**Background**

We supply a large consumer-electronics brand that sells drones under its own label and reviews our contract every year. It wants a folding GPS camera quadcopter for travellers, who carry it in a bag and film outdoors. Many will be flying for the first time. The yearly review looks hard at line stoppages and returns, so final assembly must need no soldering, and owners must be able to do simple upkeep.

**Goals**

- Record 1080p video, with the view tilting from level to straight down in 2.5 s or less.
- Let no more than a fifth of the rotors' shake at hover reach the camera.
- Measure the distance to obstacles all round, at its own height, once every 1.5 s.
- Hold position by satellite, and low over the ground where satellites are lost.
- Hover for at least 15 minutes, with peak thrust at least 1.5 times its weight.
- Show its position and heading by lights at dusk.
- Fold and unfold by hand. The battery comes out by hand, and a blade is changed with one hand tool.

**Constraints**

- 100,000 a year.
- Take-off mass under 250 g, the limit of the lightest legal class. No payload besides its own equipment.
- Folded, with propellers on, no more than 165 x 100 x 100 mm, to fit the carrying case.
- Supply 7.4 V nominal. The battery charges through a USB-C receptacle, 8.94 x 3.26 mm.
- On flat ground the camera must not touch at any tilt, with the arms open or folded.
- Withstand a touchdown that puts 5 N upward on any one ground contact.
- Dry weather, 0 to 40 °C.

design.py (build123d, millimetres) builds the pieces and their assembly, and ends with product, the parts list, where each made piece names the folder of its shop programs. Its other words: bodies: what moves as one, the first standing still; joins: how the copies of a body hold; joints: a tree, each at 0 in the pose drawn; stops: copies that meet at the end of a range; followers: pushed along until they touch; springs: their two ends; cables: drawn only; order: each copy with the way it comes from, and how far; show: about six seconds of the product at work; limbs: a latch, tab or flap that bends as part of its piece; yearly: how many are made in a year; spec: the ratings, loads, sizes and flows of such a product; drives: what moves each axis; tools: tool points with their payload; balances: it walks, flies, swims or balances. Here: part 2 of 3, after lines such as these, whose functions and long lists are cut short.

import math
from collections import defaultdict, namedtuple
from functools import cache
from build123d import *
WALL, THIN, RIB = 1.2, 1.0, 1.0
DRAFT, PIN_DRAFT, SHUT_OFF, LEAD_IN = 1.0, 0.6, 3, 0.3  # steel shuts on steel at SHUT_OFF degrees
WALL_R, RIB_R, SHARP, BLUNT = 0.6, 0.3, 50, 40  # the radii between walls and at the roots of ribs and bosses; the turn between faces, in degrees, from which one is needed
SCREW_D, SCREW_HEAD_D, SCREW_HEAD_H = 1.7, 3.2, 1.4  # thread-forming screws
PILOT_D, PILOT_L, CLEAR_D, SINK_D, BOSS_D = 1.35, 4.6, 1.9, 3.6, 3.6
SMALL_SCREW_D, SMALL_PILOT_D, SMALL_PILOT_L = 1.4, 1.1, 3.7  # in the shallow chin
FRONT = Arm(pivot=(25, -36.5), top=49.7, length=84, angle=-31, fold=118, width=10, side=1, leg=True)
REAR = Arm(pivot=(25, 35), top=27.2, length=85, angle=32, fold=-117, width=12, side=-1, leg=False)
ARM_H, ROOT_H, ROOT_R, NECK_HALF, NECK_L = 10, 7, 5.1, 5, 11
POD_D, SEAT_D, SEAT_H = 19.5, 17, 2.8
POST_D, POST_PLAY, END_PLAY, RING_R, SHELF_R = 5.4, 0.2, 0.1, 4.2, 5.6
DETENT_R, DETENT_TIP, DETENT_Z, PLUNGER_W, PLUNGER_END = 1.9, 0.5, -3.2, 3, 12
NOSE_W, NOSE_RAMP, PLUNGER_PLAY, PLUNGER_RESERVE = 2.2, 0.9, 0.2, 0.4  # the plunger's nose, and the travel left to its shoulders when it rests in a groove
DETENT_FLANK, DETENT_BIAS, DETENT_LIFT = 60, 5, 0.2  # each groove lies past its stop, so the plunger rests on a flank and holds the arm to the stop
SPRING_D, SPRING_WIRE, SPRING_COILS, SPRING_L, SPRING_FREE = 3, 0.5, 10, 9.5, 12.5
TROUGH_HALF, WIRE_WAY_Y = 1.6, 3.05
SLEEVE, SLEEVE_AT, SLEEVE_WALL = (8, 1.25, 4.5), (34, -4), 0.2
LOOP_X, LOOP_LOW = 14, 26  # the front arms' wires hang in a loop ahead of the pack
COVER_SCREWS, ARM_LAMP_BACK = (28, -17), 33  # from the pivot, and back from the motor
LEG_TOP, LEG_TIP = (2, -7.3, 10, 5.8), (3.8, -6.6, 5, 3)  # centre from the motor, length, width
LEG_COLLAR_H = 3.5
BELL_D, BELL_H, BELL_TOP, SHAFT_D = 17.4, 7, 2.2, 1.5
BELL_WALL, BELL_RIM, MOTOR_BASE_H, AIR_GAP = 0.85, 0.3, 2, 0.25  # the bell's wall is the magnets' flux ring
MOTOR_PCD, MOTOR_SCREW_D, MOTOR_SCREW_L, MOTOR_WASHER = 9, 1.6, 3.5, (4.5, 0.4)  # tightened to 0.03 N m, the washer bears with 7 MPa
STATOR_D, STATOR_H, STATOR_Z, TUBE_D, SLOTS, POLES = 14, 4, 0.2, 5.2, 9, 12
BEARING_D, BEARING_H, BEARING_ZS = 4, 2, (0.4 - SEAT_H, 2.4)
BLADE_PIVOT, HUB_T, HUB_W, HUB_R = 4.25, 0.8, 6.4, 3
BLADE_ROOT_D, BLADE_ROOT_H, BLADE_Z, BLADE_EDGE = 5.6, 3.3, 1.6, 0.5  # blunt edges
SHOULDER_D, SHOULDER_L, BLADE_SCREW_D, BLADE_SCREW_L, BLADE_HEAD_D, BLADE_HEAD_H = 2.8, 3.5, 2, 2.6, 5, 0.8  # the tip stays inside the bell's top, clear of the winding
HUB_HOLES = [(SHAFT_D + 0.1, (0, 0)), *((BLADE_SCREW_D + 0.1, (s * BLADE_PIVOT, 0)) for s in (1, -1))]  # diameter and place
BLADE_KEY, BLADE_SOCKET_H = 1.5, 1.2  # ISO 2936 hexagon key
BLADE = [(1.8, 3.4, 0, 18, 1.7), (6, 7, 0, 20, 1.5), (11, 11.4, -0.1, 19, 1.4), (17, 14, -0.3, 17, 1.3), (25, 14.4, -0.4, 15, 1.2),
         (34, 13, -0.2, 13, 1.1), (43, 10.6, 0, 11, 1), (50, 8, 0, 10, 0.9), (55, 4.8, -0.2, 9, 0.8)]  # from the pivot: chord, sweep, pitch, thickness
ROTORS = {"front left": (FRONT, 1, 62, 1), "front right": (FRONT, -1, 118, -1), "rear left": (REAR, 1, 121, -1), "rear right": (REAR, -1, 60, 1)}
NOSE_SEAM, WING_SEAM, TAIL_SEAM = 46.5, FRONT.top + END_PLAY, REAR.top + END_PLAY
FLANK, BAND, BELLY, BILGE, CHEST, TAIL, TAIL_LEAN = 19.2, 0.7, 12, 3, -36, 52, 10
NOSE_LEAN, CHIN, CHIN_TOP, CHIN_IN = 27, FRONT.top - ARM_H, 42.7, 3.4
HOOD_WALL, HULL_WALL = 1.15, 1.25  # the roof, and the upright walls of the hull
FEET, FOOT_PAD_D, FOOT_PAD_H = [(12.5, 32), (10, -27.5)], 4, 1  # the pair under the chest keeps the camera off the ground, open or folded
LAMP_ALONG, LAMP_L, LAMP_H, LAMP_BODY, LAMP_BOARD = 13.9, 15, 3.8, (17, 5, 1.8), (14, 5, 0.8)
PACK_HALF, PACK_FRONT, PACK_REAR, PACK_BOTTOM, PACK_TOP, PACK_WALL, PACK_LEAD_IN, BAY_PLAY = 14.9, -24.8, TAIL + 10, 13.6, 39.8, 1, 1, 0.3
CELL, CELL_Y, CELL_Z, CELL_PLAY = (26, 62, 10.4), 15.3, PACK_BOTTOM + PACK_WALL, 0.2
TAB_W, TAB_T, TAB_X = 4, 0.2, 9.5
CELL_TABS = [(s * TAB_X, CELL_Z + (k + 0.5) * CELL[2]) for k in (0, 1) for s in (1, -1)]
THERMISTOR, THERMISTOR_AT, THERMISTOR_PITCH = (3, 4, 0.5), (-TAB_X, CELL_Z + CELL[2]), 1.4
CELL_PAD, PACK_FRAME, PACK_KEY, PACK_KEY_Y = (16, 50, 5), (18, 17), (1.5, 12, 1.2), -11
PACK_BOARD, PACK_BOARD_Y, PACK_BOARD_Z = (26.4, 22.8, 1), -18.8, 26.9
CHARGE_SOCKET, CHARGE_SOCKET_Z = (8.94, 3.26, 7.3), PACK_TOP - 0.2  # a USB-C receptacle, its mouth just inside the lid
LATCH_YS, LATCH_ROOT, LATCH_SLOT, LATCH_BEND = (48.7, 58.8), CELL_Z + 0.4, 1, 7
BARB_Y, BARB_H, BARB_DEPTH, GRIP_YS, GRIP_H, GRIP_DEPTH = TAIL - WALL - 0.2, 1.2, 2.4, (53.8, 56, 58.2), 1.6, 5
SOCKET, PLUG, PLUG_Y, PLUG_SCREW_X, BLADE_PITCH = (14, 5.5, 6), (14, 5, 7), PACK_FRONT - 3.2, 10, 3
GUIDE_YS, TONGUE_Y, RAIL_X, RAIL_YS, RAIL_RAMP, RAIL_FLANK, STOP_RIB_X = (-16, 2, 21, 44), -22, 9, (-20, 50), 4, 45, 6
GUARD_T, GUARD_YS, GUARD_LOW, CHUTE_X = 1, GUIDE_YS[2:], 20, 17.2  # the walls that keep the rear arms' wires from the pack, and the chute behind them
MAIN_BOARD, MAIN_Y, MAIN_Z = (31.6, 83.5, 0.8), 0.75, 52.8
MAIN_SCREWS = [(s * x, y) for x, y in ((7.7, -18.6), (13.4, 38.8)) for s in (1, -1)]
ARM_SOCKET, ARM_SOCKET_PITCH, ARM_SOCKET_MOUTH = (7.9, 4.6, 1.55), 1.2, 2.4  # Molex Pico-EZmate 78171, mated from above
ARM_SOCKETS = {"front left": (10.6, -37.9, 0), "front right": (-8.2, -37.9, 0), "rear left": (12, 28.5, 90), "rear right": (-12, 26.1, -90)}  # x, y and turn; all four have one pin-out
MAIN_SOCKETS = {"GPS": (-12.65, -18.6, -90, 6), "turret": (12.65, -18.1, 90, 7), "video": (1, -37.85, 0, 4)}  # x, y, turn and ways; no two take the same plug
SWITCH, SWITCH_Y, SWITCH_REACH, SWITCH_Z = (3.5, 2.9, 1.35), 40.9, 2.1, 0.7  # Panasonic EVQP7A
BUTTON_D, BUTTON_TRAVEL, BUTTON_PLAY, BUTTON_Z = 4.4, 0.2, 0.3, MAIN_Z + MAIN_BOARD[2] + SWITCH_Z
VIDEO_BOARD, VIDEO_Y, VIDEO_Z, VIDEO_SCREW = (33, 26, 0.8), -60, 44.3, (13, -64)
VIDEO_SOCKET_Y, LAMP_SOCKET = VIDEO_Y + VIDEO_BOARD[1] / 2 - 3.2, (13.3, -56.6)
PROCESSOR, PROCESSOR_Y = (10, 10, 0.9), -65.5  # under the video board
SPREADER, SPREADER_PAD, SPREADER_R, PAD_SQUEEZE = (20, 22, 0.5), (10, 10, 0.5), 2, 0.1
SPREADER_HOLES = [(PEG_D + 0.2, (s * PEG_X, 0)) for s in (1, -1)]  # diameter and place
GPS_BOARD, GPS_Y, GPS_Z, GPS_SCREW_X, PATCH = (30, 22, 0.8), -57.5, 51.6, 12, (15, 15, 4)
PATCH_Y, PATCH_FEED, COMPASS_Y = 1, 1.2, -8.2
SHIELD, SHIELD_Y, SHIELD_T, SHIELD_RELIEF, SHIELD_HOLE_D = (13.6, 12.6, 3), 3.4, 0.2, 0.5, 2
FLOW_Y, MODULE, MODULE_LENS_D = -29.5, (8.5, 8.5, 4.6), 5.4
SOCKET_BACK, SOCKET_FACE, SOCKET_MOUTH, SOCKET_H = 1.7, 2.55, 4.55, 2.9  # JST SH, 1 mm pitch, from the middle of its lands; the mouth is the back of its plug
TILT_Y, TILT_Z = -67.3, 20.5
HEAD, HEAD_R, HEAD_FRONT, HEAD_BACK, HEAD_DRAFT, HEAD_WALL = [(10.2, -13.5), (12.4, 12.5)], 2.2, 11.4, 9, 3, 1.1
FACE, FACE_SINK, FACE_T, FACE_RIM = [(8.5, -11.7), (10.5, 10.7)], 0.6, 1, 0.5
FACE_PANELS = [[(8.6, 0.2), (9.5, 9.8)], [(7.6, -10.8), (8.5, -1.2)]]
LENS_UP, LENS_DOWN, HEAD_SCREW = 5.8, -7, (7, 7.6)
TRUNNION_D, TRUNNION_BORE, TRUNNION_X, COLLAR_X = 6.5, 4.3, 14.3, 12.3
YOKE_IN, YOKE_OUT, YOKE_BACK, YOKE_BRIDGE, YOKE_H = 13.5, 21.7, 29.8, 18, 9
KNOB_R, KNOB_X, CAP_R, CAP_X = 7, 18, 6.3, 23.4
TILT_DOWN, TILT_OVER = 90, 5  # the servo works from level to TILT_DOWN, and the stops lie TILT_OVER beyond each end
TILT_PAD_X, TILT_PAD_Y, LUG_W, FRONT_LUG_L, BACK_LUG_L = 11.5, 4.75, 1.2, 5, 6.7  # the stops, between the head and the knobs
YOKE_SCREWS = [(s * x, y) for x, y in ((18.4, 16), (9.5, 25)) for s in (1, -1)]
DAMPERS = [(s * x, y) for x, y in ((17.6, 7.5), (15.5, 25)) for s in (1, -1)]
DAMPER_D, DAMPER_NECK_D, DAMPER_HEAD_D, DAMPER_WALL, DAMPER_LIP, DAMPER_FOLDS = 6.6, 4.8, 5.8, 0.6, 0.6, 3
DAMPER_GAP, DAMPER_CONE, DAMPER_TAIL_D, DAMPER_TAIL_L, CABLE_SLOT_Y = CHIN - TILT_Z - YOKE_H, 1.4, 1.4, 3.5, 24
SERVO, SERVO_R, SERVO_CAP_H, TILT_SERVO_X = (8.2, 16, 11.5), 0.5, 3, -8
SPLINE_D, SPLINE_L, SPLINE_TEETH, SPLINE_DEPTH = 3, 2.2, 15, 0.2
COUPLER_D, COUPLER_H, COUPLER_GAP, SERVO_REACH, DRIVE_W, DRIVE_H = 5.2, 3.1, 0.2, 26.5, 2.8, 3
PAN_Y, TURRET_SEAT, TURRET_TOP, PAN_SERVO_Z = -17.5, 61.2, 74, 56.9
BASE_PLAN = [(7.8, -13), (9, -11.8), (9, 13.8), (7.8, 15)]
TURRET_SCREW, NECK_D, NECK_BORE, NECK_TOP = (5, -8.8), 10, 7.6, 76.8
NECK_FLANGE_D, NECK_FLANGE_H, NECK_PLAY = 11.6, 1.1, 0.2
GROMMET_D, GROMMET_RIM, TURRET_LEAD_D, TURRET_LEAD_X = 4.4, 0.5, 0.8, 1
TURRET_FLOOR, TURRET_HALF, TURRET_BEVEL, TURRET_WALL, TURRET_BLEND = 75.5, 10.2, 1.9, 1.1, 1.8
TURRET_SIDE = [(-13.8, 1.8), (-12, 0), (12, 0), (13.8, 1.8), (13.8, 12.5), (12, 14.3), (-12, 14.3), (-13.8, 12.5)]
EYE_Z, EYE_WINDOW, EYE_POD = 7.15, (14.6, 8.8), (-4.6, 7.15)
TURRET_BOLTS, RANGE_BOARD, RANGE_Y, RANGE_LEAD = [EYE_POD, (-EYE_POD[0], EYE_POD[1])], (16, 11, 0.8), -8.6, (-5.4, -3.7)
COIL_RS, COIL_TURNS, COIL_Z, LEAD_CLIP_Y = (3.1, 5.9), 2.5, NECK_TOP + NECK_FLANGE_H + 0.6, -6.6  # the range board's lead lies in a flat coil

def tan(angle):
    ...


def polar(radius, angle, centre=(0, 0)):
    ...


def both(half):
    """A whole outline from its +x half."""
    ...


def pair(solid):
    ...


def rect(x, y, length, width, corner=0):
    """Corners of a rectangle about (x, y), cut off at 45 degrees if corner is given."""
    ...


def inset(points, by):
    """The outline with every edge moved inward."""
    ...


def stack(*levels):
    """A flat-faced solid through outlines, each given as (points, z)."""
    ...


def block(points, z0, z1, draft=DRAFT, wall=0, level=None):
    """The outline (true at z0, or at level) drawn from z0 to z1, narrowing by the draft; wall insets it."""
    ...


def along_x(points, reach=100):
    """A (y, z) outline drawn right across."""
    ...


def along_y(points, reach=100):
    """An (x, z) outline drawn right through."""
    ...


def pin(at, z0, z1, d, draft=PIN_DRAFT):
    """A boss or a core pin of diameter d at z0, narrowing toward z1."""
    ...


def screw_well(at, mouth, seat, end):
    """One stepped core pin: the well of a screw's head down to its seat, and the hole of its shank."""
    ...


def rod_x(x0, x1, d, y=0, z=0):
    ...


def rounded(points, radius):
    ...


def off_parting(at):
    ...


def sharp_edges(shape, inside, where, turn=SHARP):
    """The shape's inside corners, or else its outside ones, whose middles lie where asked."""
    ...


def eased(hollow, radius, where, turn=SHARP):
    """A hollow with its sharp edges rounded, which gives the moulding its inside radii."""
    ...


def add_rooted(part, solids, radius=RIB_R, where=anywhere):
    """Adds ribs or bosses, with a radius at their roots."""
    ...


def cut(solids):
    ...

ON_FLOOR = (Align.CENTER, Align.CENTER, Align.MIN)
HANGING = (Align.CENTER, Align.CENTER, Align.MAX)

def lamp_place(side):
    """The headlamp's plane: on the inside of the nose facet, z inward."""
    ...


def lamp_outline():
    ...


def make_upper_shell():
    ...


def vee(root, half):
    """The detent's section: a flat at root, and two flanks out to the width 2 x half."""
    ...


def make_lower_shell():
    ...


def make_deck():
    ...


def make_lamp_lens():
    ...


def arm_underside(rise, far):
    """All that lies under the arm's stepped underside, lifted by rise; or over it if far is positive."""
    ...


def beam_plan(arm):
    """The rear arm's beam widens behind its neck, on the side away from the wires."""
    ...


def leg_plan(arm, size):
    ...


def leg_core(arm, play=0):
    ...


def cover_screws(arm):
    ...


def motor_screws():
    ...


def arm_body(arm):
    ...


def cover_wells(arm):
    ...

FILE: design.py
@cache
def cover_body(arm):
    rim, motor, plan = THIN - ARM_H, (arm.length, 0), beam_plan(arm)
    with BuildPart() as cover:
        add(block(plan, -ARM_H - 1, 0, 0))
        add([pin((0, 0), -ARM_H - 1, 0, 2 * ROOT_R, 0), pin(motor, -ARM_H - 1, 0, POD_D, 0)])
        cut([arm_underside(0, -60), arm_underside(THIN, 60)])
        if arm.leg:
            collar = -ARM_H - LEG_COLLAR_H
            add(block(leg_plan(arm, LEG_TOP), rim, collar, DRAFT, -0.5))
            add(stack((leg_plan(arm, LEG_TIP), -arm.top), (leg_plan(arm, LEG_TOP), collar)))
            cut(leg_core(arm))
        # A rib that carries the detent, pegs that centre the cover in the pod, screw wells and the lamp's window
        start, end = RING_R, PLUNGER_END + SPRING_L - 0.5
        add(block(rect((start + end) / 2, 0, end - start, RIB), DETENT_Z - TROUGH_HALF, rim - 0.1, -PIN_DRAFT) - arm_underside(THIN / 2, -60))
        add([pin(polar(POD_D / 2 - THIN - 0.85, angle, motor), rim, rim + 1.5, 1.4, 0) for angle in (0, 70, 130, -130)])
        add_rooted(cover, [pin(at, rim, rim + 1.5, SINK_D + 1.9, 0) for at in cover_screws(arm)])
        cut(cover_wells(arm))
        cut(block([(arm.length - ARM_LAMP_BACK + x, y) for x, y in lamp_outline()], -ARM_H - 1, rim + 0.1, 0, -0.1))
        cut(pin((0, 0), -ARM_H, 0, POST_D + POST_PLAY, 0))
    return cover.part


def mirrored(shape):
    with BuildPart() as piece:
        add(shape)
        mirror(about=Plane.XZ, mode=Mode.REPLACE)
    return piece.part


def make_front_left_arm():
    return arm_body(FRONT)


@cache
def make_front_right_arm():
    return mirrored(arm_body(FRONT))


@cache
def make_rear_left_arm():
    return mirrored(arm_body(REAR))


def make_rear_right_arm():
    return arm_body(REAR)


def make_front_left_cover():
    return cover_body(FRONT)


@cache
def make_front_right_cover():
    return mirrored(cover_body(FRONT))


@cache
def make_rear_left_cover():
    return mirrored(cover_body(REAR))


def make_rear_right_cover():
    return cover_body(REAR)


@cache
def make_plunger():
    """Its shoulders keep it in a loose arm, and the ramp under its nose lets the hinge post push it back."""
    half, tip, shoulder = PLUNGER_W / 2, DETENT_R + DETENT_LIFT, RING_R + PLUNGER_RESERVE
    side = [(shoulder, NOSE_W / 2), (shoulder, half), (PLUNGER_END, half)]
    with BuildPart() as plunger:
        with BuildSketch():
            Polygon(*vee(tip, NOSE_W / 2), *((x, -y) for x, y in side), *reversed(side), align=None)
        extrude(amount=half, both=True)
        cut([along_y([(tip, s * (half - NOSE_RAMP)), (tip + NOSE_RAMP, s * half), (tip, s * half)]) for s in (1, -1)])
        add(rod_x(PLUNGER_END, PLUNGER_END + 2, SPRING_D - 2 * SPRING_WIRE - 0.3))
        chamfer(plunger.edges().sort_by(Axis.X)[-1], LEAD_IN)
    return plunger.part


@cache
def make_detent_spring():
    with BuildPart() as spring:
        Cylinder(SPRING_D / 2, SPRING_L, align=ON_FLOOR)
        Hole(SPRING_D / 2 - SPRING_WIRE)
    return spring.part


@cache
def make_wire_sleeve():
    """Wrapped round the arm's five wires and stuck to a wall: their strain relief at each end of the hinge's loop."""
    length, width, high = SLEEVE
    with BuildPart() as sleeve:
        with BuildSketch(Plane.YZ):
            RectangleRounded(width, high, 0.45)
            offset(amount=-SLEEVE_WALL, mode=Mode.SUBTRACT)
        extrude(amount=length / 2, both=True)
    return sleeve.part


# ---- Motor: origin on the pod's top
@cache
def make_motor_base():
    with BuildPart() as base:
        with Locations((0, 0, -SEAT_H)):
            Cylinder(SEAT_D / 2 - 0.1, MOTOR_BASE_H, align=ON_FLOOR)
            chamfer(base.edges().sort_by(Axis.Z)[0], LEAD_IN)
            Cylinder(TUBE_D / 2, SEAT_H + BEARING_ZS[1] + BEARING_H, align=ON_FLOOR)
        Hole(BEARING_D / 2)
        with Locations(motor_screws()):
            Hole(MOTOR_SCREW_D / 2)
    return base.part


@cache
def make_motor_stator():
    with BuildPart() as stator:
        with BuildSketch(Plane.XY.offset(STATOR_Z)):
            Circle(STATOR_D / 2)
            Circle(STATOR_D / 2 - 0.6, mode=Mode.SUBTRACT)
            with PolarLocations(STATOR_D / 2, SLOTS, 180 / SLOTS):
                Rectangle(2, 1, mode=Mode.SUBTRACT)
            with PolarLocations(4.8, SLOTS):
                Rectangle(3.6, 1)
            Circle(TUBE_D / 2 + 0.7)
            Circle(TUBE_D / 2, mode=Mode.SUBTRACT)
        extrude(amount=STATOR_H)
    return stator.part


@cache
def make_motor_winding():
    with BuildPart() as winding:
        with Locations((0, 0, STATOR_Z + STATOR_H / 2)), PolarLocations(4.8, SLOTS):
            Box(2.8, 2.2, STATOR_H + 1)
            Box(2.8, 1, STATOR_H, mode=Mode.SUBTRACT)
        with BuildSketch(Plane.XY.offset(STATOR_Z - 0.2)):
            Circle(4.2)
            Circle(3.6, mode=Mode.SUBTRACT)
        extrude(amount=-0.6)
    return winding.part


@cache
def make_motor_bearing():
    with BuildPart() as bearing:
        Cylinder(BEARING_D / 2, BEARING_H, align=ON_FLOOR)
        Hole(SHAFT_D / 2 + 0.02)
    return bearing.part


@cache
def make_motor_bell():
    r, shaft, under, clip = BELL_D / 2, SHAFT_D / 2, BELL_H - BELL_TOP, BEARING_ZS[0] - 0.05
    with BuildPart() as bell:
        with BuildSketch(Plane.XZ):
            Polygon((0, clip - 0.8), (shaft, clip - 0.8), (shaft, clip - 0.3), (1.4, clip - 0.3), (1.4, clip), (shaft, clip), (shaft, under - 0.35), (1.2, under - 0.35), (1.2, under), (r - BELL_WALL, under),
                    (r - BELL_WALL, BELL_RIM), (r, BELL_RIM), (r, BELL_H - 0.5), (r - 0.5, BELL_H), (shaft, BELL_H), (shaft, BELL_H + 2.6 - LEAD_IN), (shaft - LEAD_IN, BELL_H + 2.6), (0, BELL_H + 2.6), align=None)
        revolve(axis=Axis.Z)
        with BuildSketch(Plane.XY.offset(BELL_H)):  # cooling windows between six spokes
            Circle(r - 1.2)
            Circle(3, mode=Mode.SUBTRACT)
            Rectangle(BELL_D, 4.4, mode=Mode.SUBTRACT)
            for angle in (60, 120):
                Rectangle(BELL_D, 1.2, rotation=angle, mode=Mode.SUBTRACT)
        extrude(amount=-BELL_TOP, mode=Mode.SUBTRACT)
        with GridLocations(2 * BLADE_PIVOT, 1, 2, 1):
            Hole(BLADE_SCREW_D / 2)
    return bell.part


@cache
def make_motor_magnets():
    with BuildPart() as magnets:
        with BuildSketch(Plane.XY.offset(BELL_RIM)):
            Circle(BELL_D / 2 - BELL_WALL)
            Circle(STATOR_D / 2 + AIR_GAP, mode=Mode.SUBTRACT)
            with PolarLocations(STATOR_D / 2 + AIR_GAP, POLES):
                Rectangle(0.9, 0.6, mode=Mode.SUBTRACT)
        extrude(amount=STATOR_H)
    return magnets.part


# ---- Propeller
@cache
def make_propeller_hub():
    with BuildPart() as hub:
        with BuildSketch():
            RectangleRounded(2 * BLADE_PIVOT + HUB_W, HUB_W, HUB_R)
            for d, at in HUB_HOLES:
                with Locations(at):
                    Circle(d / 2, mode=Mode.SUBTRACT)
        extrude(amount=HUB_T)
    return hub.part


def camber(x, chord, sweep, pitch, thick):
    """Trailing edge, middle and leading edge of a blade section's mean line."""
    return [Vector(x, sweep + k * chord / 2, BLADE_Z + k * chord / 2 * tan(pitch) + 0.03 * chord * (k == 0)) for k in (-1, 0, 1)]


@cache
def make_ccw_blade():
    sections = []
    for row in BLADE:
        lift = [Vector(0, 0, t / 2) for t in (BLADE_EDGE, row[4], BLADE_EDGE)]
        upper, lower = ([p + s * v for p, v in zip(camber(*row), lift)] for s in (1, -1))
        sections.append(Wire([Edge.make_three_point_arc(*upper), Edge.make_line(upper[2], lower[2]), Edge.make_three_point_arc(*reversed(lower)), Edge.make_line(lower[0], upper[0])]))
    with BuildPart() as blade:
        add(Solid.make_loft(sections))
        Cylinder(BLADE_ROOT_D / 2, BLADE_ROOT_H, align=ON_FLOOR)
        with Locations((0, 0, BLADE_ROOT_H)):
            CounterSinkHole(SHOULDER_D / 2 + 0.1, SHOULDER_D / 2 + 0.1 + LEAD_IN, counter_sink_angle=90)
    return blade.part


@cache
def make_cw_blade():
    return mirrored(make_ccw_blade())


@cache
def make_blade_screw():
    """A shoulder screw with a nylon locking patch on its thread; its origin is the face that clamps the hub."""
    top = SHOULDER_L + BLADE_HEAD_H
    with BuildPart() as screw:
        Cylinder(BLADE_SCREW_D / 2, BLADE_SCREW_L, align=HANGING)
        chamfer(screw.edges().sort_by(Axis.Z)[0], LEAD_IN)
        Cylinder(SHOULDER_D / 2, SHOULDER_L, align=ON_FLOOR)
        with Locations((0, 0, SHOULDER_L)):
            Cylinder(BLADE_HEAD_D / 2, BLADE_HEAD_H, align=ON_FLOOR)
        chamfer(screw.edges().sort_by(Axis.Z)[-1], 0.25)
        with BuildSketch(Plane.XY.offset(top)):
            RegularPolygon(BLADE_KEY / 2, 6, major_radius=False)
        extrude(amount=-BLADE_SOCKET_H, mode=Mode.SUBTRACT)
    return screw.part


# ---- Camera head: origin on the tilt axis, z along the line of sight, y up
def head_cup(depth, wall):
    """One half of the head, from the parting to depth."""
    with BuildPart(mode=Mode.PRIVATE) as cup:
        extrude(rounded(inset(both(HEAD), wall), HEAD_R - wall), amount=abs(depth), dir=(0, 0, depth), taper=HEAD_DRAFT)
    return cup.part


def trunnions():
    return [solid for d, x in ((TRUNNION_D + 2.5, COLLAR_X), (TRUNNION_D, TRUNNION_X)) for solid in pair(rod_x(HEAD[0][0] - 0.5, x, d))]


def trunnion_bore():
    return rod_x(-TRUNNION_X - 1, TRUNNION_X + 1, TRUNNION_BORE)


def tilt_lugs(way):
    """The back's lugs come down on top of the yoke's pads, and the front's meet their upright flanks."""
    length, flank = (FRONT_LUG_L, -TILT_PAD_Y - FRONT_LUG_L * tan(PIN_DRAFT)) if way > 0 else (BACK_LUG_L, 0)
    root = flank + length * (tan(TILT_OVER) - tan(PIN_DRAFT))
    return pair(block(rect(COLLAR_X - 1, root + LUG_W / 2, 2, LUG_W), 0, way * length, PIN_DRAFT))


def head_half(depth, face):
    """The cup with its halves of the trunnions, its stop lugs, and ribs that cradle the servo."""
    way = math.copysign(1, depth)
    floor = depth - way * face
    with BuildPart(mode=Mode.PRIVATE) as half:
        add(head_cup(depth, 0))
        add([*trunnions(), *tilt_lugs(way)])
        split(bisect_by=Plane.XY, keep=Keep.TOP if way > 0 else Keep.BOTTOM)
        cut(eased(head_cup(floor, HEAD_WALL), WALL_R, off_parting))
        ribs = [rect(0, -8, 30, RIB + 0.3)] + [rect(TILT_SERVO_X + 8, -3.5, RIB + 0.3, 20)] * (way < 0)
        add_rooted(half, [block(rib, floor + way * 0.1, way * 0.8, PIN_DRAFT) & head_cup(depth, THIN / 2) for rib in ribs])
        cut(block(rect(TILT_SERVO_X + SERVO[2] / 2, (SERVO[0] - SERVO[1]) / 2, SERVO[2], SERVO[1]), way * SERVO[0] / 2, -way, -PIN_DRAFT))
        cut(trunnion_bore())
    return half.part


@cache
def make_camera_front():
    sunk = HEAD_FRONT - FACE_SINK
    with BuildPart() as front:
        add(head_half(HEAD_FRONT, FACE_SINK + HEAD_WALL))
        extrude(Pos(0, 0, sunk) * rounded(inset(both(FACE), -0.08), 1.5), amount=1, dir=(0, 0, 1), mode=Mode.SUBTRACT)
        cut(pin((0, LENS_UP), sunk - HEAD_WALL - 0.1, HEAD_FRONT, MODULE_LENS_D + 0.2, 0))
        add_rooted(front, pair(pin(HEAD_SCREW, 0, sunk - HEAD_WALL + 0.1, BOSS_D - 0.2, -PIN_DRAFT)))
        cut(pair(pin(HEAD_SCREW, 0, 5.2, PILOT_D, 0)))
    return front.part


def head_wells():
    return pair(screw_well(HEAD_SCREW, -HEAD_BACK - 1, 1.5 - HEAD_BACK, 0))


@cache
def make_camera_back():
    with BuildPart() as back:
        add(head_half(-HEAD_BACK, HEAD_WALL))
        add(pair(pin(HEAD_SCREW, 0, 0.5 - HEAD_BACK, CLEAR_D + 2, -PIN_DRAFT)))
        add_rooted(back, pair(pin(HEAD_SCREW, 2.6 - HEAD_BACK, -HEAD_BACK, SINK_D + 2, -DRAFT) & head_cup(HEAD_WALL / 2 - HEAD_BACK, HEAD_WALL / 2)))
        cut(head_wells())
    return back.part


@cache
def make_faceplate():
    """Two framed panels. The upper has the camera's lens; the lower lens is a moulded dummy."""
    with BuildPart() as plate:
        extrude(rounded(both(FACE), 1.5), amount=FACE_T + FACE_RIM, dir=(0, 0, 1))
        for panel in FACE_PANELS:
            extrude(Pos(0, 0, FACE_T) * rounded(both(panel), 0.8), amount=FACE_RIM, dir=(0, 0, 1), mode=Mode.SUBTRACT)
        with BuildSketch(Plane.XY.offset(FACE_T)):
            with Locations((0, LENS_UP)):
                Circle(MODULE_LENS_D / 2 + 0.9)
            with Locations((0, LENS_DOWN)):
                Circle(2.7)
                Circle(1.9, mode=Mode.SUBTRACT)
        extrude(amount=FACE_RIM)
        with Locations((0, LENS_DOWN, FACE_T)):
            Cone(1.4, 0.7, 0.4, align=ON_FLOOR)
        with Locations((0, LENS_UP)):
            Hole(MODULE_LENS_D / 2 + 0.1)
    return plate.part


# ---- Yoke: origin on the tilt axis, parted there
def yoke_skin(way, wall, radius=0):
    plan = both([(YOKE_IN, YOKE_BRIDGE), (YOKE_IN, 1), (YOKE_OUT, 1), (YOKE_OUT, YOKE_BACK - 2), (YOKE_OUT - 2, YOKE_BACK)])
    side = [(-1, -1), (-1, 4), (3.5 if way > 0 else 10, YOKE_H), (YOKE_BACK + 2, YOKE_H), (YOKE_BACK + 2, -1)]
    with BuildPart(mode=Mode.PRIVATE) as skin:
        add(block(plan, 0, way * (YOKE_H + 1), wall=wall))
        add(along_x([(y, way * z) for y, z in inset(side, wall)]), mode=Mode.INTERSECT)
        if radius:
            fillet(sharp_edges(skin.part, False, off_parting), radius)
        inner = COLLAR_X + 0.25 if not wall else YOKE_IN + wall
        with BuildSketch(mode=Mode.PRIVATE) as profile:  # the knob: a barrel and a domed cap
            with BuildLine():
                Polyline((CAP_X - wall, 0), (inner, 0), (inner, KNOB_R - wall), (KNOB_X - wall, KNOB_R - wall), (KNOB_X + 0.8 - wall, CAP_R - wall), (CAP_X - 2.4, CAP_R - wall), (CAP_X - 1.1 - 0.6 * wall, CAP_R - 1.2 - 0.6 * wall))
                TangentArc((CAP_X - wall, 0), (CAP_X - 1.1 - 0.6 * wall, CAP_R - 1.2 - 0.6 * wall), tangent=(0, 1))
            make_face()
        knob = revolve(profile.sketch, Axis.X, mode=Mode.PRIVATE)
        add(pair(knob & block(rect(inner + 10, 0, 20, 20), 0, way * YOKE_H, 1.5)))
    return skin.part


def yoke_bore():
    return rod_x(-YOKE_IN - 1.6, YOKE_IN + 1.6, TRUNNION_D + 0.25)


def yoke_half(way):
    with BuildPart(mode=Mode.PRIVATE) as half:
        add(yoke_skin(way, 0))
        cut(yoke_skin(way, THIN, THIN / 2))
        cut(yoke_bore())
        # Two cheeks that hold the square end of the servo's coupler
        start = TILT_SERVO_X + SERVO_REACH - DRIVE_H + 0.3
        add([block(rect((start + CAP_X) / 2, s * (DRIVE_W + RIB) / 2, CAP_X - start, RIB), 0, way * KNOB_R, -PIN_DRAFT) & yoke_skin(way, THIN / 2) for s in (1, -1)])
    return half.part


def yoke_bosses(way, d, draft):
    """The screws' bosses; a web ties each of the outer two to its wall."""
    x, y = YOKE_SCREWS[0]
    webs = pair(block(rect(x + 2, y, 4, d - 0.2), 0, way * YOKE_H, -draft))
    return [solid & yoke_skin(way, THIN / 2) for solid in (*(pin(at, 0, way * YOKE_H, d, -draft) for at in YOKE_SCREWS), *webs)]


@cache
def make_yoke_top():
    with BuildPart() as top:
        add(yoke_half(1))
        add_rooted(top, yoke_bosses(1, BOSS_D, PIN_DRAFT))
        cut([pin(at, 0, 5.2, PILOT_D, 0) for at in YOKE_SCREWS])
        cut([pin(at, YOKE_H - 1.5, YOKE_H + 1, DAMPER_NECK_D, 0) for at in DAMPERS])
        cut(block(rect(0, CABLE_SLOT_Y, 9, 3.6), YOKE_H - 1.5, YOKE_H + 1, 0))
    return top.part


def yoke_wells():
    return [screw_well(at, -YOKE_H - 1, -1.5, 0) for at in YOKE_SCREWS]


def tilt_pads():
    """On the knobs' inner faces, behind the collars: they stop the head before it can wind up its leads."""
    plan = [(TILT_PAD_X, TILT_PAD_Y), (YOKE_IN, TILT_PAD_Y), (YOKE_IN, KNOB_R + 1), (TILT_PAD_X, KNOB_R + 1)]
    return pair(block(plan, 0, -KNOB_R, PIN_DRAFT) & rod_x(0, YOKE_IN, 2 * KNOB_R))


@cache
def make_yoke_bottom():
    with BuildPart() as bottom:
        add(yoke_half(-1))
        add(tilt_pads())
        add_rooted(bottom, yoke_bosses(-1, SINK_D + 1.8, DRAFT))
        cut(yoke_wells())
    return bottom.part


def damper_folds(wall):
    start, count = 1.5 * DAMPER_LIP, 2 * DAMPER_FOLDS
    return [((DAMPER_D if k % 2 else DAMPER_NECK_D) / 2 - wall, start + k * (DAMPER_GAP - 2 * start) / count) for k in range(count + 1)]


def damper_hollow():
    bore, low, high = DAMPER_NECK_D / 2 - DAMPER_WALL, -THIN - DAMPER_LIP, DAMPER_GAP + WALL
    with BuildPart(mode=Mode.PRIVATE) as hollow:
        with BuildSketch(Plane.XZ):
            Polygon((0, low), (bore, low), *damper_folds(DAMPER_WALL), (bore, high), (bore / 2, high + DAMPER_LIP), (0, high + DAMPER_LIP), align=None)
        revolve(axis=Axis.Z)
    return hollow.part


@cache
def make_damper():
    """A hollow bellows of 30 Shore A, about 0.25 N/mm: on four, the camera swings at 45 Hz, well under the rotors' 160.
    Its open foot is pinched into the yoke's top, and its head is pulled through the chin by the tail."""
    neck, head, tail, top = DAMPER_NECK_D / 2, DAMPER_HEAD_D / 2, DAMPER_TAIL_D / 2, DAMPER_GAP + WALL
    low, cone = -THIN - DAMPER_LIP, top + DAMPER_LIP + DAMPER_CONE
    with BuildPart() as damper:
        with BuildSketch(Plane.XZ):
            Polygon((0, low), (neck, low), (head, -THIN - 0.2), (head, -THIN), (neck, -THIN), (neck, 0), (head, 0), (head, DAMPER_LIP), *damper_folds(0),
                    (head, DAMPER_GAP - DAMPER_LIP), (head, DAMPER_GAP), (neck, DAMPER_GAP), (neck, top), (head, top), (head, top + DAMPER_LIP),
                    (tail, cone), (tail, cone + DAMPER_TAIL_L), (0, cone + DAMPER_TAIL_L), align=None)
        revolve(axis=Axis.Z)
        cut(damper_hollow())
    return damper.part


@cache
def make_servo_case():
    width, length, high = SERVO
    with BuildPart() as case:
        with Locations((0, (length - width) / 2)):
            Box(width, length, high, align=ON_FLOOR)
        fillet(case.edges(), SERVO_R)
        with Locations((0, 0, high)):
            Cylinder(width / 2 - 0.6, SERVO_CAP_H, align=ON_FLOOR)
            with Locations((0, width / 2)):
                Cylinder(1.8, SERVO_CAP_H, align=ON_FLOOR)
        with Locations((0, 0, high + SERVO_CAP_H)):
            Hole(SPLINE_D / 2 + 0.03, 6)
    return case.part


def spline():
    """The servo's output teeth, from the top of its cap."""
    top = SERVO[2] + SERVO_CAP_H
    teeth = [polar(SPLINE_D / 2 - SPLINE_DEPTH * (k % 2), 180 * k / SPLINE_TEETH) for k in range(2 * SPLINE_TEETH)]
    return block(teeth, top, top + SPLINE_L, 0)


@cache
def make_servo_output():
    top = SERVO[2] + SERVO_CAP_H
    with BuildPart() as output:
        add([pin((0, 0), top - 5.95, top, SPLINE_D, 0), spline()])
    return output.part


@cache
def make_servo_coupler():
    """Pushed onto the servo's spline; its square bar is held by the yoke's cheeks or turns the turret's socket."""
    start = SERVO[2] + SERVO_CAP_H + COUPLER_GAP
    with BuildPart() as coupler:
        add(block(rect(0, 0, DRIVE_W, DRIVE_W), start, SERVO_REACH, PIN_DRAFT, level=SERVO_REACH - DRIVE_H))
        chamfer(coupler.edges().group_by(Axis.Z)[-1], LEAD_IN)
        add(pin((0, 0), start, start + COUPLER_H, COUPLER_D))
        cut([spline(), pin((0, 0), start, start + LEAD_IN, SPLINE_D + 0.2, 45)])
    return coupler.part


# ---- Turret
def base_skin(wall):
    high = TURRET_TOP - TURRET_SEAT
    front, back = BASE_PLAN[0][1], BASE_PLAN[-1][1]
    side = [(front - 1, -3), (front - 1, high - 3), (front + 2, high), (back - 1.5, high), (back + 1, high - 2.5), (back + 1, -3)]
    profile = along_x(inset(side, wall))
    return block(both(BASE_PLAN), 0, high + 1, 1.5, wall) & (profile if wall else profile.fillet(TURRET_BLEND, profile.edges().filter_by(Axis.X).group_by(Axis.Z)[-1]))


def base_louvres():
    """Three shallow slots in each side."""
    return [slot for z in (4.4, 6.4, 8.4) for slot in pair(Plane.YZ * block(rect(0.5, z, 8, 1), BASE_PLAN[1][0] - 0.6, 12, 0))]


def neck_hollows():
    roof = TURRET_TOP - TURRET_SEAT - WALL
    return [pin((0, 0), roof - 0.1, NECK_TOP + NECK_FLANGE_H / 2 - TURRET_SEAT, NECK_BORE), block(rect(0, -3.6, 2.4, 2.4), roof - 0.1, roof + WALL)]


@cache
def make_turret_base():
    """Origin on the pan axis, on its seat."""
    high, neck, servo_top = TURRET_TOP - TURRET_SEAT, NECK_TOP - TURRET_SEAT, PAN_SERVO_Z + SERVO[2] - TURRET_SEAT
    with BuildPart() as base:
        add(base_skin(0))
        cut(eased(base_skin(WALL), THIN / 2, off_parting, BLUNT))
        # The neck: the head turns between its collar and its flange, and the head's lead passes a notch in its foot
        add(pin((0, 0), high, TURRET_FLOOR - TURRET_SEAT - NECK_PLAY, NECK_D + 2, DRAFT))
        add([pin((0, 0), high, neck, NECK_D, 0), pin((0, 0), neck, neck + NECK_FLANGE_H, NECK_FLANGE_D, DRAFT)])
        cut([*neck_hollows(), pin((0, 0), neck + NECK_FLANGE_H / 2, neck + NECK_FLANGE_H, NECK_BORE - 0.1, -40)])
        # A rib that holds the servo down, and the bosses of its two screws
        add_rooted(base, [block(rect(0, 9, 20, RIB), servo_top, high, -PIN_DRAFT) & base_skin(WALL / 2)])
        add(pair(pin(TURRET_SCREW, 0, high, BOSS_D - 0.2, -PIN_DRAFT) & base_skin(WALL / 2)))
        cut(pair(pin(TURRET_SCREW, 0, 4.8, PILOT_D, 0)))
        cut(base_louvres())
    return base.part


@cache
def make_grommet():
    """Sits in the shell under the turret, and grips its two leads."""
    with BuildPart() as grommet:
        with Locations((0, 0, GROMMET_RIM)):
            Cylinder(GROMMET_D / 2 + GROMMET_RIM, WALL + 2 * GROMMET_RIM, align=HANGING)
        with BuildSketch():
            Circle(GROMMET_D)
            Circle(GROMMET_D / 2, mode=Mode.SUBTRACT)
        extrude(amount=-WALL, mode=Mode.SUBTRACT)
        with GridLocations(2 * TURRET_LEAD_X, 1, 2, 1):
            Hole(TURRET_LEAD_D / 2)
    return grommet.part


def turret_skin(wall):
    """The left half of the head: z outward from the parting, x toward the tail, y up from its floor."""
    knee, top = TURRET_HALF - TURRET_BEVEL - 0.4 * wall, TURRET_HALF - wall
    skin = stack((inset(TURRET_SIDE, wall), 0), (inset(TURRET_SIDE, wall + knee * tan(DRAFT)), knee), (inset(TURRET_SIDE, 0.5 * wall + TURRET_BEVEL), top))
    return skin if wall else skin.fillet(TURRET_BLEND, [edge for edge in skin.edges() if edge.center().Z > 0.1])


def turret_openings():
    """The windows' notches and the neck's bearing; their outer ends lean."""
    front, top = TURRET_SIDE[0][0], EYE_WINDOW[0] / 2 + 0.1
    windows = [block(rect(s * front, EYE_Z, 3, EYE_WINDOW[1] + 0.4), -1, top, PIN_DRAFT) for s in (1, -1)]
    shut_off = block(TURRET_SIDE, -1, top, SHUT_OFF, top * tan(DRAFT) - 0.01, top)
    return [opening & shut_off for opening in (*windows, Plane.XZ * pin((0, 0), 1, -THIN - 0.6, NECK_D + 0.25, 0))]


def turret_half():
    floor, drive = TURRET_HALF - TURRET_WALL, PAN_SERVO_Z + SERVO_REACH - DRIVE_H / 2 - TURRET_FLOOR
    with BuildPart(mode=Mode.PRIVATE) as half:
        add(turret_skin(0))
        add(pin(EYE_POD, TURRET_HALF - 0.1, TURRET_HALF + 0.9, 9.4, 25))
        add(Plane.XZ * pin((-2.2, 0), -TURRET_SIDE[5][1] + 0.3, -TURRET_SIDE[5][1] - 0.6, 3, 25) & block(rect(0, 0, 40, 40), 0, 5, 0))  # pip on the top
        cut(turret_skin(TURRET_WALL))
        cut(pin(EYE_POD, TURRET_HALF + 0.2, TURRET_HALF + 1, 6, 0))
        cut(turret_openings())
        # A socket for the square end of the servo's coupler, and a slot for each board
        add(block(rect(0, drive, DRIVE_W + 2.3, DRIVE_H + 2.6), 0, floor + 0.1, -PIN_DRAFT))
        cut(block(rect(0, drive, DRIVE_W + 0.06, DRIVE_H + 0.4), 0, floor, PIN_DRAFT))
        cut(block(rect(0, drive - DRIVE_H, DRIVE_W + 0.06, DRIVE_H), 0, DRIVE_W / 2 + 0.03, 0))
        behind = TURRET_SIDE[0][0] + TURRET_WALL + THIN + 0.2
        add([block(rect(s * (behind + RANGE_Y + 1.2) / 2, EYE_Z, RANGE_Y + 1.2 - behind, 1.3), RANGE_BOARD[0] / 2 - 1.3, floor + 0.1, 0) for s in (1, -1)])
        cut([block(rect(s * (RANGE_Y - RANGE_BOARD[2] / 2), EYE_Z, RANGE_BOARD[2] + 0.1, 8), RANGE_BOARD[0] / 2 - 1.4, RANGE_BOARD[0] / 2 + 0.05, 0) for s in (1, -1)])
    return half.part


def turret_wells():
    return [screw_well(at, TURRET_HALF + 1, TURRET_HALF - 2.5, 0) for at in TURRET_BOLTS]


@cache
def make_turret_left():
    with BuildPart() as left:
        add(turret_half())
        add([pin(at, 0, TURRET_HALF - 0.5, CLEAR_D + 2, -PIN_DRAFT) for at in TURRET_BOLTS])
        add([pin(at, TURRET_HALF - 3.5, TURRET_HALF - 0.5, SINK_D + 1.8, -DRAFT) for at in TURRET_BOLTS])
        cut(turret_wells())
    return left.part


@cache
def make_turret_right():
    with BuildPart() as right:
        add(turret_half())
        add([pin(at, 0, TURRET_HALF - 0.5, BOSS_D, -PIN_DRAFT) for at in TURRET_BOLTS])
        cut([pin(at, 0, 5.2, PILOT_D, 0) for at in TURRET_BOLTS])
        # A slotted rib that grips the outer end of the lead's coil
        level, out = COIL_Z - TURRET_FLOOR, COIL_RS[1]
        add(block(rect(LEAD_CLIP_Y, level - 0.5, RIB, 4), out - 0.8, TURRET_HALF - 0.5, -PIN_DRAFT) & turret_skin(TURRET_WALL / 2))
        cut(block(rect(LEAD_CLIP_Y, level, 2 * RIB, TURRET_LEAD_D), out - 0.8, out + TURRET_LEAD_D / 2, 0))
        mirror(about=Plane.XY, mode=Mode.REPLACE)
    return right.part


@cache
def make_turret_window():
    """Dark to the eye and clear to infrared; z outward from the inside of the head's end wall. Between its two arcs it is flat, for the sensor."""
    width, high = EYE_WINDOW
    with BuildPart() as window:
        Box(width + 0.9, high + 0.9, THIN, align=HANGING)
        with BuildSketch():
            RectangleRounded(width, high, 1.2)
        extrude(amount=0.6)
        with BuildSketch(Plane.XY.offset(0.6)):
            Circle(5.6)
            Circle(4.6, mode=Mode.SUBTRACT)
            Rectangle(width, 5.6, mode=Mode.INTERSECT)
        extrude(amount=0.5)
    return window.part


# ---- Battery: origin on its parting
def pack_skin(way, wall):
    """One half of the case. Its front edges are chamfered, to find the bay, and the lid's end leans like the tail."""
    plan = rect(0, (PACK_FRONT + PACK_REAR) / 2, 2 * PACK_HALF, PACK_REAR - PACK_FRONT, PACK_LEAD_IN + 0.2 * wall)
    high, lean = way * ((PACK_TOP if way > 0 else PACK_BOTTOM) - TAIL_SEAM), tan(TAIL_LEAN) * (way > 0)
    corner, back = PACK_FRONT + high * tan(DRAFT) + PACK_LEAD_IN, PACK_REAR + 0.2
    side = [(corner - high - 5, -5), (back + 5 * lean, -5), (back - (high + 5) * lean, high + 5), (corner + 5, high + 5)]
    return block(plan, 0, way * (high - wall), wall=wall) & along_x([(y, way * z) for y, z in inset(side, wall)])


def pack_window(way):
    return block(rect(0, PACK_FRONT, SOCKET[0] + 0.3, 4), -way, way * (SOCKET[2] / 2 + 0.1), DRAFT)


def latch_gaps(way):
    """What frees the two latches: a slot each side of them in the tray, and a relief over them in the lid."""
    (start, end), x = LATCH_YS, PACK_HALF - PACK_WALL / 2
    if way > 0:
        return pair(block(rect(x, (start + end) / 2, 3, end - start + 2 * LATCH_SLOT), -1, 0.5, 0))
    return [slot for y in (start - LATCH_SLOT / 2, end + LATCH_SLOT / 2) for slot in pair(block(rect(x, y, 2, LATCH_SLOT), LATCH_ROOT - TAIL_SEAM, 1, -PIN_DRAFT))]

def pack_half(way):
    floor = (PACK_TOP if way > 0 else PACK_BOTTOM) - TAIL_SEAM
    slot_y, (tab_x, tab_z) = PACK_BOARD_Y - PACK_BOARD[2] / 2, CELL_TABS[way + 1]
    ends = [CELL_Y + end * (CELL[1] / 2 + CELL_PLAY + RIB / 2) for end in (-1, 1)]
    with BuildPart(mode=Mode.PRIVATE) as half:
        add(pack_skin(way, 0))
        fillet(half.edges().filter_by(Axis.Y).group_by(Axis.Z)[-1 if way > 0 else 0], 1.5 * PACK_WALL)
        # Three rooms, between bulkheads at both ends of the cells; the front one is notched for their tabs, and the rear one is a frame
        rooms = pack_skin(way, PACK_WALL).cut(*(block(rect(0, y, 2 * PACK_HALF, RIB), 0, floor, -PIN_DRAFT) for y in ends))
        cut([eased(room, PACK_WALL / 2, off_parting) for room in rooms.solids()])
        cut(pack_window(way))
        cut(pair(block(rect(tab_x, ends[0], TAB_W + 0.6, 3), tab_z - TAIL_SEAM + way * 0.6, -way, -PIN_DRAFT)))
        cut([block(rect(0, ends[1], PACK_FRAME[0], 3), way * PACK_FRAME[1] / 2, -way, -PIN_DRAFT), *latch_gaps(way)])
        # Slotted feet for the board's edge
        edge = PACK_BOARD_Z - TAIL_SEAM + way * PACK_BOARD[1] / 2
        add(pair(block(rect(11.5, slot_y, RIB + 0.3, 3.8), floor - way * 0.9, edge - way * 1.5, 0)))
        cut(pair(block(rect(11.5, slot_y, 2, PACK_BOARD[2] + 0.1), edge, edge - way * 2, 0)))
    return half.part


@cache
def make_battery_tray():
    floor, side = PACK_BOTTOM - TAIL_SEAM, PACK_HALF - PACK_WALL / 2
    with BuildPart() as tray:
        add(pack_half(-1))
        # Two latches behind the cells, freed by a pinch of about 5 N: a barb that catches the hull's tail wall, and ribs to pull the pack out by
        start, crest = LATCH_YS[0] + 0.2, PACK_HALF + BARB_H
        add(pair(block([(side, start), (PACK_HALF - 0.1, start), (crest, BARB_Y - 0.1), (crest, BARB_Y), (side, BARB_Y)], 0, -BARB_DEPTH, 0)))
        add([rib for y in GRIP_YS for rib in pair(block(rect((side + PACK_HALF + GRIP_H) / 2, y, PACK_WALL / 2 + GRIP_H, WALL), 0, -GRIP_DEPTH, PIN_DRAFT))])
        # Tongues that locate the lid while its cement sets
        inside = PACK_HALF - PACK_WALL
        add(pair(block(rect(inside - 0.45, TONGUE_Y, 1.9, 2.2), 0, floor + 0.5, -PIN_DRAFT) & pack_skin(-1, PACK_WALL / 2)))
        add(pair(block(rect(inside - 0.75, TONGUE_Y, 1.3, 2.2), 0, 1.5, DRAFT)))
        add(block(rect(0, PACK_REAR - PACK_WALL - 0.55, 2.2, 2.1), 0, floor + 0.5, -PIN_DRAFT) & pack_skin(-1, PACK_WALL / 2))
        add(block(rect(0, PACK_REAR - PACK_WALL - 0.95, 2.2, 1.3), 0, 1.5, DRAFT))
    return tray.part


@cache
def make_battery_lid():
    roof, (width, length, high) = PACK_TOP - TAIL_SEAM, PACK_KEY
    start, end = PACK_KEY_Y - length / 2, PACK_KEY_Y + length / 2
    with BuildPart() as lid:
        add(pack_half(1))
        add(along_x([(start, roof), (end, roof), (end, roof + high), (start + 2 * high, roof + high)], width / 2))  # the key: upside down, the pack does not enter the bay
        with BuildSketch(Plane.XY.offset(roof)):
            with Locations((0, PACK_BOARD_Y - PACK_BOARD[2] - 1.65)):
                RectangleRounded(9.6, 3.9, 0.6)  # clears a USB-C receptacle, 8.94 x 3.26; the pack is charged out of the aircraft
        extrude(amount=-2 * PACK_WALL, mode=Mode.SUBTRACT)
    return lid.part


@cache
def make_cell():
    with BuildPart() as cell:
        Box(*CELL, align=ON_FLOOR)
        fillet(cell.edges().filter_by(Axis.Y), 2)
        fillet(cell.faces().filter_by(Axis.Y).edges(), 0.8)
    return cell.part


@cache
def make_battery_socket():
    """Origin on the battery's board; the slots open toward -y."""
    with BuildPart() as socket:
        Box(*SOCKET, align=(Align.CENTER, Align.MAX, Align.CENTER))
        with Locations((0, -SOCKET[1])), GridLocations(BLADE_PITCH, 1, 4, 1):
            Box(0.7, 8.6, 3.2, mode=Mode.SUBTRACT)
    return socket.part


@cache
def make_charge_socket():
    """A USB-C receptacle; its mouth is at z = 0 and looks up."""
    width, high, length = CHARGE_SOCKET
    with BuildPart() as receptacle:
        with BuildSketch():
            RectangleRounded(width, high, 1.2)
        extrude(amount=-length)
        with BuildSketch():
            RectangleRounded(width - 0.6, high - 0.7, 1)
            Rectangle(6.7, 0.7, mode=Mode.SUBTRACT)
        extrude(amount=-6.2, mode=Mode.SUBTRACT)
    return receptacle.part


@cache
def make_battery_plug():
    with BuildPart() as plug:
        Box(*PLUG)
        with Locations((0, PLUG[1] / 2)), GridLocations(BLADE_PITCH, 1, 4, 1):
            Box(0.6, 4, 3, align=(Align.CENTER, Align.MIN, Align.CENTER))
        with BuildSketch(Plane.XY.offset(PLUG[2] / 2 - THIN)):
            SlotCenterToCenter(2 * PLUG_SCREW_X, PLUG[1] - 0.6)
            with GridLocations(2 * PLUG_SCREW_X, 1, 2, 1):
                Circle(CLEAR_D / 2, mode=Mode.SUBTRACT)
        extrude(amount=THIN)
    return plug.part


# ---- Boards and what stands on them
def bare_board(size, holes=(), corner=1):
    with BuildPart() as board:
        with BuildSketch():
            RectangleRounded(size[0], size[1], corner)
            if holes:
                with Locations(*holes):
                    Circle(CLEAR_D / 2, mode=Mode.SUBTRACT)
        extrude(amount=size[2])
    return board.part


MAIN_HOLES = [(x, y - MAIN_Y) for x, y in MAIN_SCREWS]
VIDEO_HOLES = [(s * VIDEO_SCREW[0], VIDEO_SCREW[1] - VIDEO_Y) for s in (1, -1)]
GPS_HOLES = [(s * GPS_SCREW_X, 0) for s in (1, -1)]


@cache
def make_main_board():
    return bare_board(MAIN_BOARD, MAIN_HOLES)


@cache
def make_video_board():
    return bare_board(VIDEO_BOARD, VIDEO_HOLES)


@cache
def make_gps_board():
    return bare_board(GPS_BOARD, GPS_HOLES)


@cache
def make_battery_board():
    return bare_board(PACK_BOARD)


@cache
def make_range_board():
    return bare_board(RANGE_BOARD)


@cache
def make_lamp_board():
    return bare_board(LAMP_BOARD)


@cache
def slab(size, corner=0.5):
    with BuildPart() as plate:
        with BuildSketch():
            RectangleRounded(size[0], size[1], corner)
        extrude(amount=size[2])
    return plate.part


@cache
def make_heat_spreader():
    with BuildPart() as spreader:
        add(slab(SPREADER, SPREADER_R))
        for d, at in SPREADER_HOLES:
            with Locations(at):
                Hole(d / 2)
    return spreader.part


def make_cell_pad():
    """Foam, drawn at its free thickness; the lid squeezes it by a third, and it gives 2.1 more as the cells swell by a tenth."""
    return slab(CELL_PAD, SPREADER_R)


def make_thermal_pad():
    """Drawn at its free thickness; screwing the video board down squeezes it by a fifth."""
    return slab(SPREADER_PAD, SPREADER_R)


@cache
def make_gps_patch():
    with BuildPart() as patch:
        add(slab(PATCH, 1.5))
        with Locations((0, PATCH_FEED, PATCH[2])):
            Cone(1.1, 0.6, 0.4, align=ON_FLOOR)
    return patch.part


@cache
def make_gps_shield():
    """A can of four walls, folded up from one blank, with a relief at each corner."""
    width, length, high = SHIELD
    with BuildPart() as shield:
        for axis, size in ((Axis.Y, (width, length - 2 * SHIELD_RELIEF)), (Axis.X, (width - 2 * SHIELD_RELIEF, length))):
            with BuildPart() as channel:
                Box(*size, high, align=ON_FLOOR)
                fillet(channel.edges().filter_by(axis).group_by(Axis.Z)[0], 2 * SHIELD_T)
                offset(amount=-SHIELD_T, openings=[channel.faces().sort_by(Axis.Z)[-1], *channel.faces().filter_by(axis)])
        Hole(SHIELD_HOLE_D / 2)
    return shield.part


@cache
def make_camera_module():
    """Its lens looks along +z from the face that is glued."""
    with BuildPart() as module:
        Box(*MODULE, align=HANGING)
        Cylinder(MODULE_LENS_D / 2, 1.8, align=ON_FLOOR)
        with Locations((0, 0, 1.8)):
            Cone(1.1, 2, 0.5, align=HANGING, mode=Mode.SUBTRACT)
    return module.part


@cache
def socket(ways):
    """A JST SH socket with its keyed plug; the wires leave toward -y."""
    from_back = (Align.CENTER, Align.MAX, Align.MIN)
    with BuildPart() as housing:
        with Locations((0, SOCKET_BACK)):
            Box(ways + 2, SOCKET_BACK + SOCKET_FACE, SOCKET_H, align=from_back)
        with Locations((0, -SOCKET_FACE, 0.1)):
            Box(ways + 1, SOCKET_MOUTH - SOCKET_FACE, SOCKET_H - 0.1, align=from_back)
    return housing.part


@cache
def make_arm_socket():
    """With its keyed plug pressed in from above; the wires leave toward -y."""
    with BuildPart() as housing:
        Box(*ARM_SOCKET, align=ON_FLOOR)
    return housing.part


@cache
def make_switch_body():
    with BuildPart() as body:
        Box(*SWITCH, align=ON_FLOOR)
        with Locations((0, 0.5, SWITCH_Z)):
            Box(1.8, SWITCH[1], 0.8, mode=Mode.SUBTRACT)
            Box(2.6, 0.6 + BUTTON_TRAVEL, 0.8, mode=Mode.SUBTRACT)
    return body.part


@cache
def make_switch_plunger():
    with BuildPart() as plunger:
        with Locations((0, SWITCH_REACH, SWITCH_Z)):
            Box(1.7, SWITCH_REACH - 0.5, 0.7, align=(Align.CENTER, Align.MAX, Align.CENTER))
        with Locations((0, 0.5 + BUTTON_TRAVEL / 2, SWITCH_Z)):
            Box(2.5, 0.6, 0.7)
    return plunger.part


@cache
def pan_screw(d, length, head_d, head_h, point):
    with BuildPart() as screw:
        with BuildSketch(Plane.XZ):
            Polygon((0, -length), (point[0], -length), (d / 2, point[1] - length), (d / 2, 0), (head_d / 2, 0), (head_d / 2, 0.55 * head_h), (head_d / 3, head_h), (0, head_h), align=None)
        revolve(axis=Axis.Z)
        with BuildSketch(Plane.XY.offset(head_h)):
            Rectangle(d, 0.4)
            Rectangle(0.4, d)
        extrude(amount=-0.8, mode=Mode.SUBTRACT)
    return screw.part


def tapping(length):
    return pan_screw(SCREW_D, length, SCREW_HEAD_D, SCREW_HEAD_H, (0.15, 1.35))


def make_video_board_screw():
    return pan_screw(SMALL_SCREW_D, 4, 2.7, 1.16, (0.15, 1.12))


@cache
def make_motor_screw():
    """A pan head with a captive washer; the origin is the washer's face."""
    across, thick = MOTOR_WASHER
    with BuildPart() as screw:
        Cylinder(across / 2, thick, align=ON_FLOOR)
        with Locations((0, 0, thick)):
            add(pan_screw(MOTOR_SCREW_D, MOTOR_SCREW_L, 3.2, 1.3, (0.6, 0.2)))
    return screw.part


@cache
def make_foot_pad():
    with BuildPart() as pad:
        Cone(FOOT_PAD_D / 2 - 0.3, FOOT_PAD_D / 2, FOOT_PAD_H, align=HANGING)
    return pad.part


# ---- Places
def arm_place(name):
    arm, side, _, _ = ROTORS[name]
    return Location((side * arm.pivot[0], arm.pivot[1], arm.top), (0, 0, arm.angle if side > 0 else 180 - arm.angle))


def motor_place(name):
    return arm_place(name) * Pos(ROTORS[name][0].length, 0, 0)


def rotor_place(name):
    return Location(motor_place(name).position, (0, 0, ROTORS[name][2]))


def blade_places(name):
    return [rotor_place(name) * Rot(0, 0, turn) * Pos(BLADE_PIVOT, 0, BELL_H + HUB_T) for turn in (0, 180)]


def arm_lamp_place(name):
    return arm_place(name) * Pos(ROTORS[name][0].length - ARM_LAMP_BACK, 0, THIN - ARM_H)


def hull_sleeve_place(name):
    """Where the arm's wires are stuck down beyond their loop: on the chest's wall, or on the deck's wire guard."""
    arm, side, _, _ = ROTORS[name]
    if arm is FRONT:
        z = CHIN - SLEEVE[0] / 2
        return Plane((side * LOOP_X, CHEST + HULL_WALL + SLEEVE[1] / 2 - (z - BELLY - 1.5) * tan(DRAFT) + 0.02, z), x_dir=(0, -tan(DRAFT), 1), z_dir=(1, 0, 0)).location
    z = WING_SEAM - 6.8
    return Plane((side * (PACK_HALF + BAY_PLAY + GUARD_T + SLEEVE[1] / 2 + (z - GUARD_LOW) * tan(PIN_DRAFT) + 0.02), ARM_SOCKETS[name][1], z), x_dir=(side * tan(PIN_DRAFT), 0, 1), z_dir=(0, 1, 0)).location


UPSIDE_DOWN = Rot(180, 0, 0)
LAMP_PLACES = [*(arm_lamp_place(n) * Rot(0, 0, 180 * (arm.side != side)) for n, (arm, side, _, _) in ROTORS.items()), *(lamp_place(s).location for s in (1, -1))]
LAMP_BOARD_PLACES = [place * Pos(0, 0, LAMP_BODY[2] + LAMP_BOARD[2]) * UPSIDE_DOWN for place in (*map(arm_lamp_place, ROTORS), LAMP_PLACES[4], LAMP_PLACES[5] * Rot(0, 0, 180))]
YOKE_PLACE = Pos(0, TILT_Y, TILT_Z)
HEAD_PLACE = YOKE_PLACE * Rot(90, 0, 0)
TURRET_PLACE = Plane((0, PAN_Y, TURRET_FLOOR), x_dir=(0, 1, 0), z_dir=(1, 0, 0)).location
SERVO_PLACES = [Plane((TILT_SERVO_X, TILT_Y, TILT_Z), x_dir=(0, -1, 0), z_dir=(1, 0, 0)).location, Pos(0, PAN_Y, PAN_SERVO_Z)]
PACK_PLACE = Pos(0, 0, TAIL_SEAM)
MAIN_TOP, VIDEO_TOP = MAIN_Z + MAIN_BOARD[2], VIDEO_Z + VIDEO_BOARD[2]
GPS_PLACE = Pos(0, GPS_Y, GPS_Z + GPS_BOARD[2]) * Rot(0, 180, 0)
RANGE_PLACE = Pos(0, PAN_Y + RANGE_Y, TURRET_FLOOR + EYE_Z) * Rot(90, 0, 0)
TURRET_ENDS = [Location(), Pos(0, 2 * PAN_Y, 0) * Rot(0, 0, 180)]  # what looks ahead, and the same turned to look back
MAIN_SOCKET_PLACES = {name: Location((x, y, MAIN_TOP), (0, 0, turn)) for name, (x, y, turn, _) in MAIN_SOCKETS.items()}
ARM_SOCKET_PLACES = {name: Location((x, y, MAIN_TOP), (0, 0, turn)) for name, (x, y, turn) in ARM_SOCKETS.items()}
LAMP_SOCKET_PLACES = [Location((s * LAMP_SOCKET[0], LAMP_SOCKET[1], VIDEO_TOP), (0, 0, s * 90)) for s in (1, -1)]
THERMISTOR_PLACE = Pos(THERMISTOR_AT[0], CELL_Y - CELL[1] / 2, THERMISTOR_AT[1]) * Rot(90, 0, 0)
PROCESSOR_PLACE = Pos(0, PROCESSOR_Y, VIDEO_Z - PROCESSOR[2])

if __name__ == "__main__":
    assembly = Compound(children=[
        Location() * make_lower_shell(),  # Lower shell-1
        Location() * make_upper_shell(),  # Upper shell-1
        Location() * make_deck(),  # Deck-1
        *[Pos(s * x, y, FOOT_PAD_H) * make_foot_pad() for x, y in FEET for s in (1, -1)],  # Foot pad
        arm_place("front left") * make_front_left_arm(),  # Front left arm-1
        arm_place("front right") * make_front_right_arm(),  # Front right arm-1
        arm_place("rear left") * make_rear_left_arm(),  # Rear left arm-1
        arm_place("rear right") * make_rear_right_arm(),  # Rear right arm-1
        arm_place("front left") * make_front_left_cover(),  # Front left cover-1
        arm_place("front right") * make_front_right_cover(),  # Front right cover-1
        arm_place("rear left") * make_rear_left_cover(),  # Rear left cover-1
        arm_place("rear right") * make_rear_right_cover(),  # Rear right cover-1
        *[arm_place(n) * Pos(0, 0, DETENT_Z) * make_plunger() for n in ROTORS],  # Plunger
        *[arm_place(n) * Location((PLUNGER_END, 0, DETENT_Z), (0, 90, 0)) * make_detent_spring() for n in ROTORS],  # Detent spring
        *[arm_place(n) * Pos(SLEEVE_AT[0], WIRE_WAY_Y * side * arm.side, SLEEVE_AT[1]) * make_wire_sleeve() for n, (arm, side, _, _) in ROTORS.items()],  # Wire sleeve
        *[hull_sleeve_place(n) * make_wire_sleeve() for n in ROTORS],  # Loop sleeve
        *[place * make_lamp_lens() for place in LAMP_PLACES],  # Lamp lens
        *[place * make_lamp_board() for place in LAMP_BOARD_PLACES],  # Lamp board
        *[motor_place(n) * make_motor_base() for n in ROTORS],  # Motor base
        *[motor_place(n) * make_motor_stator() for n in ROTORS],  # Motor stator
        *[motor_place(n) * make_motor_winding() for n in ROTORS],  # Motor winding
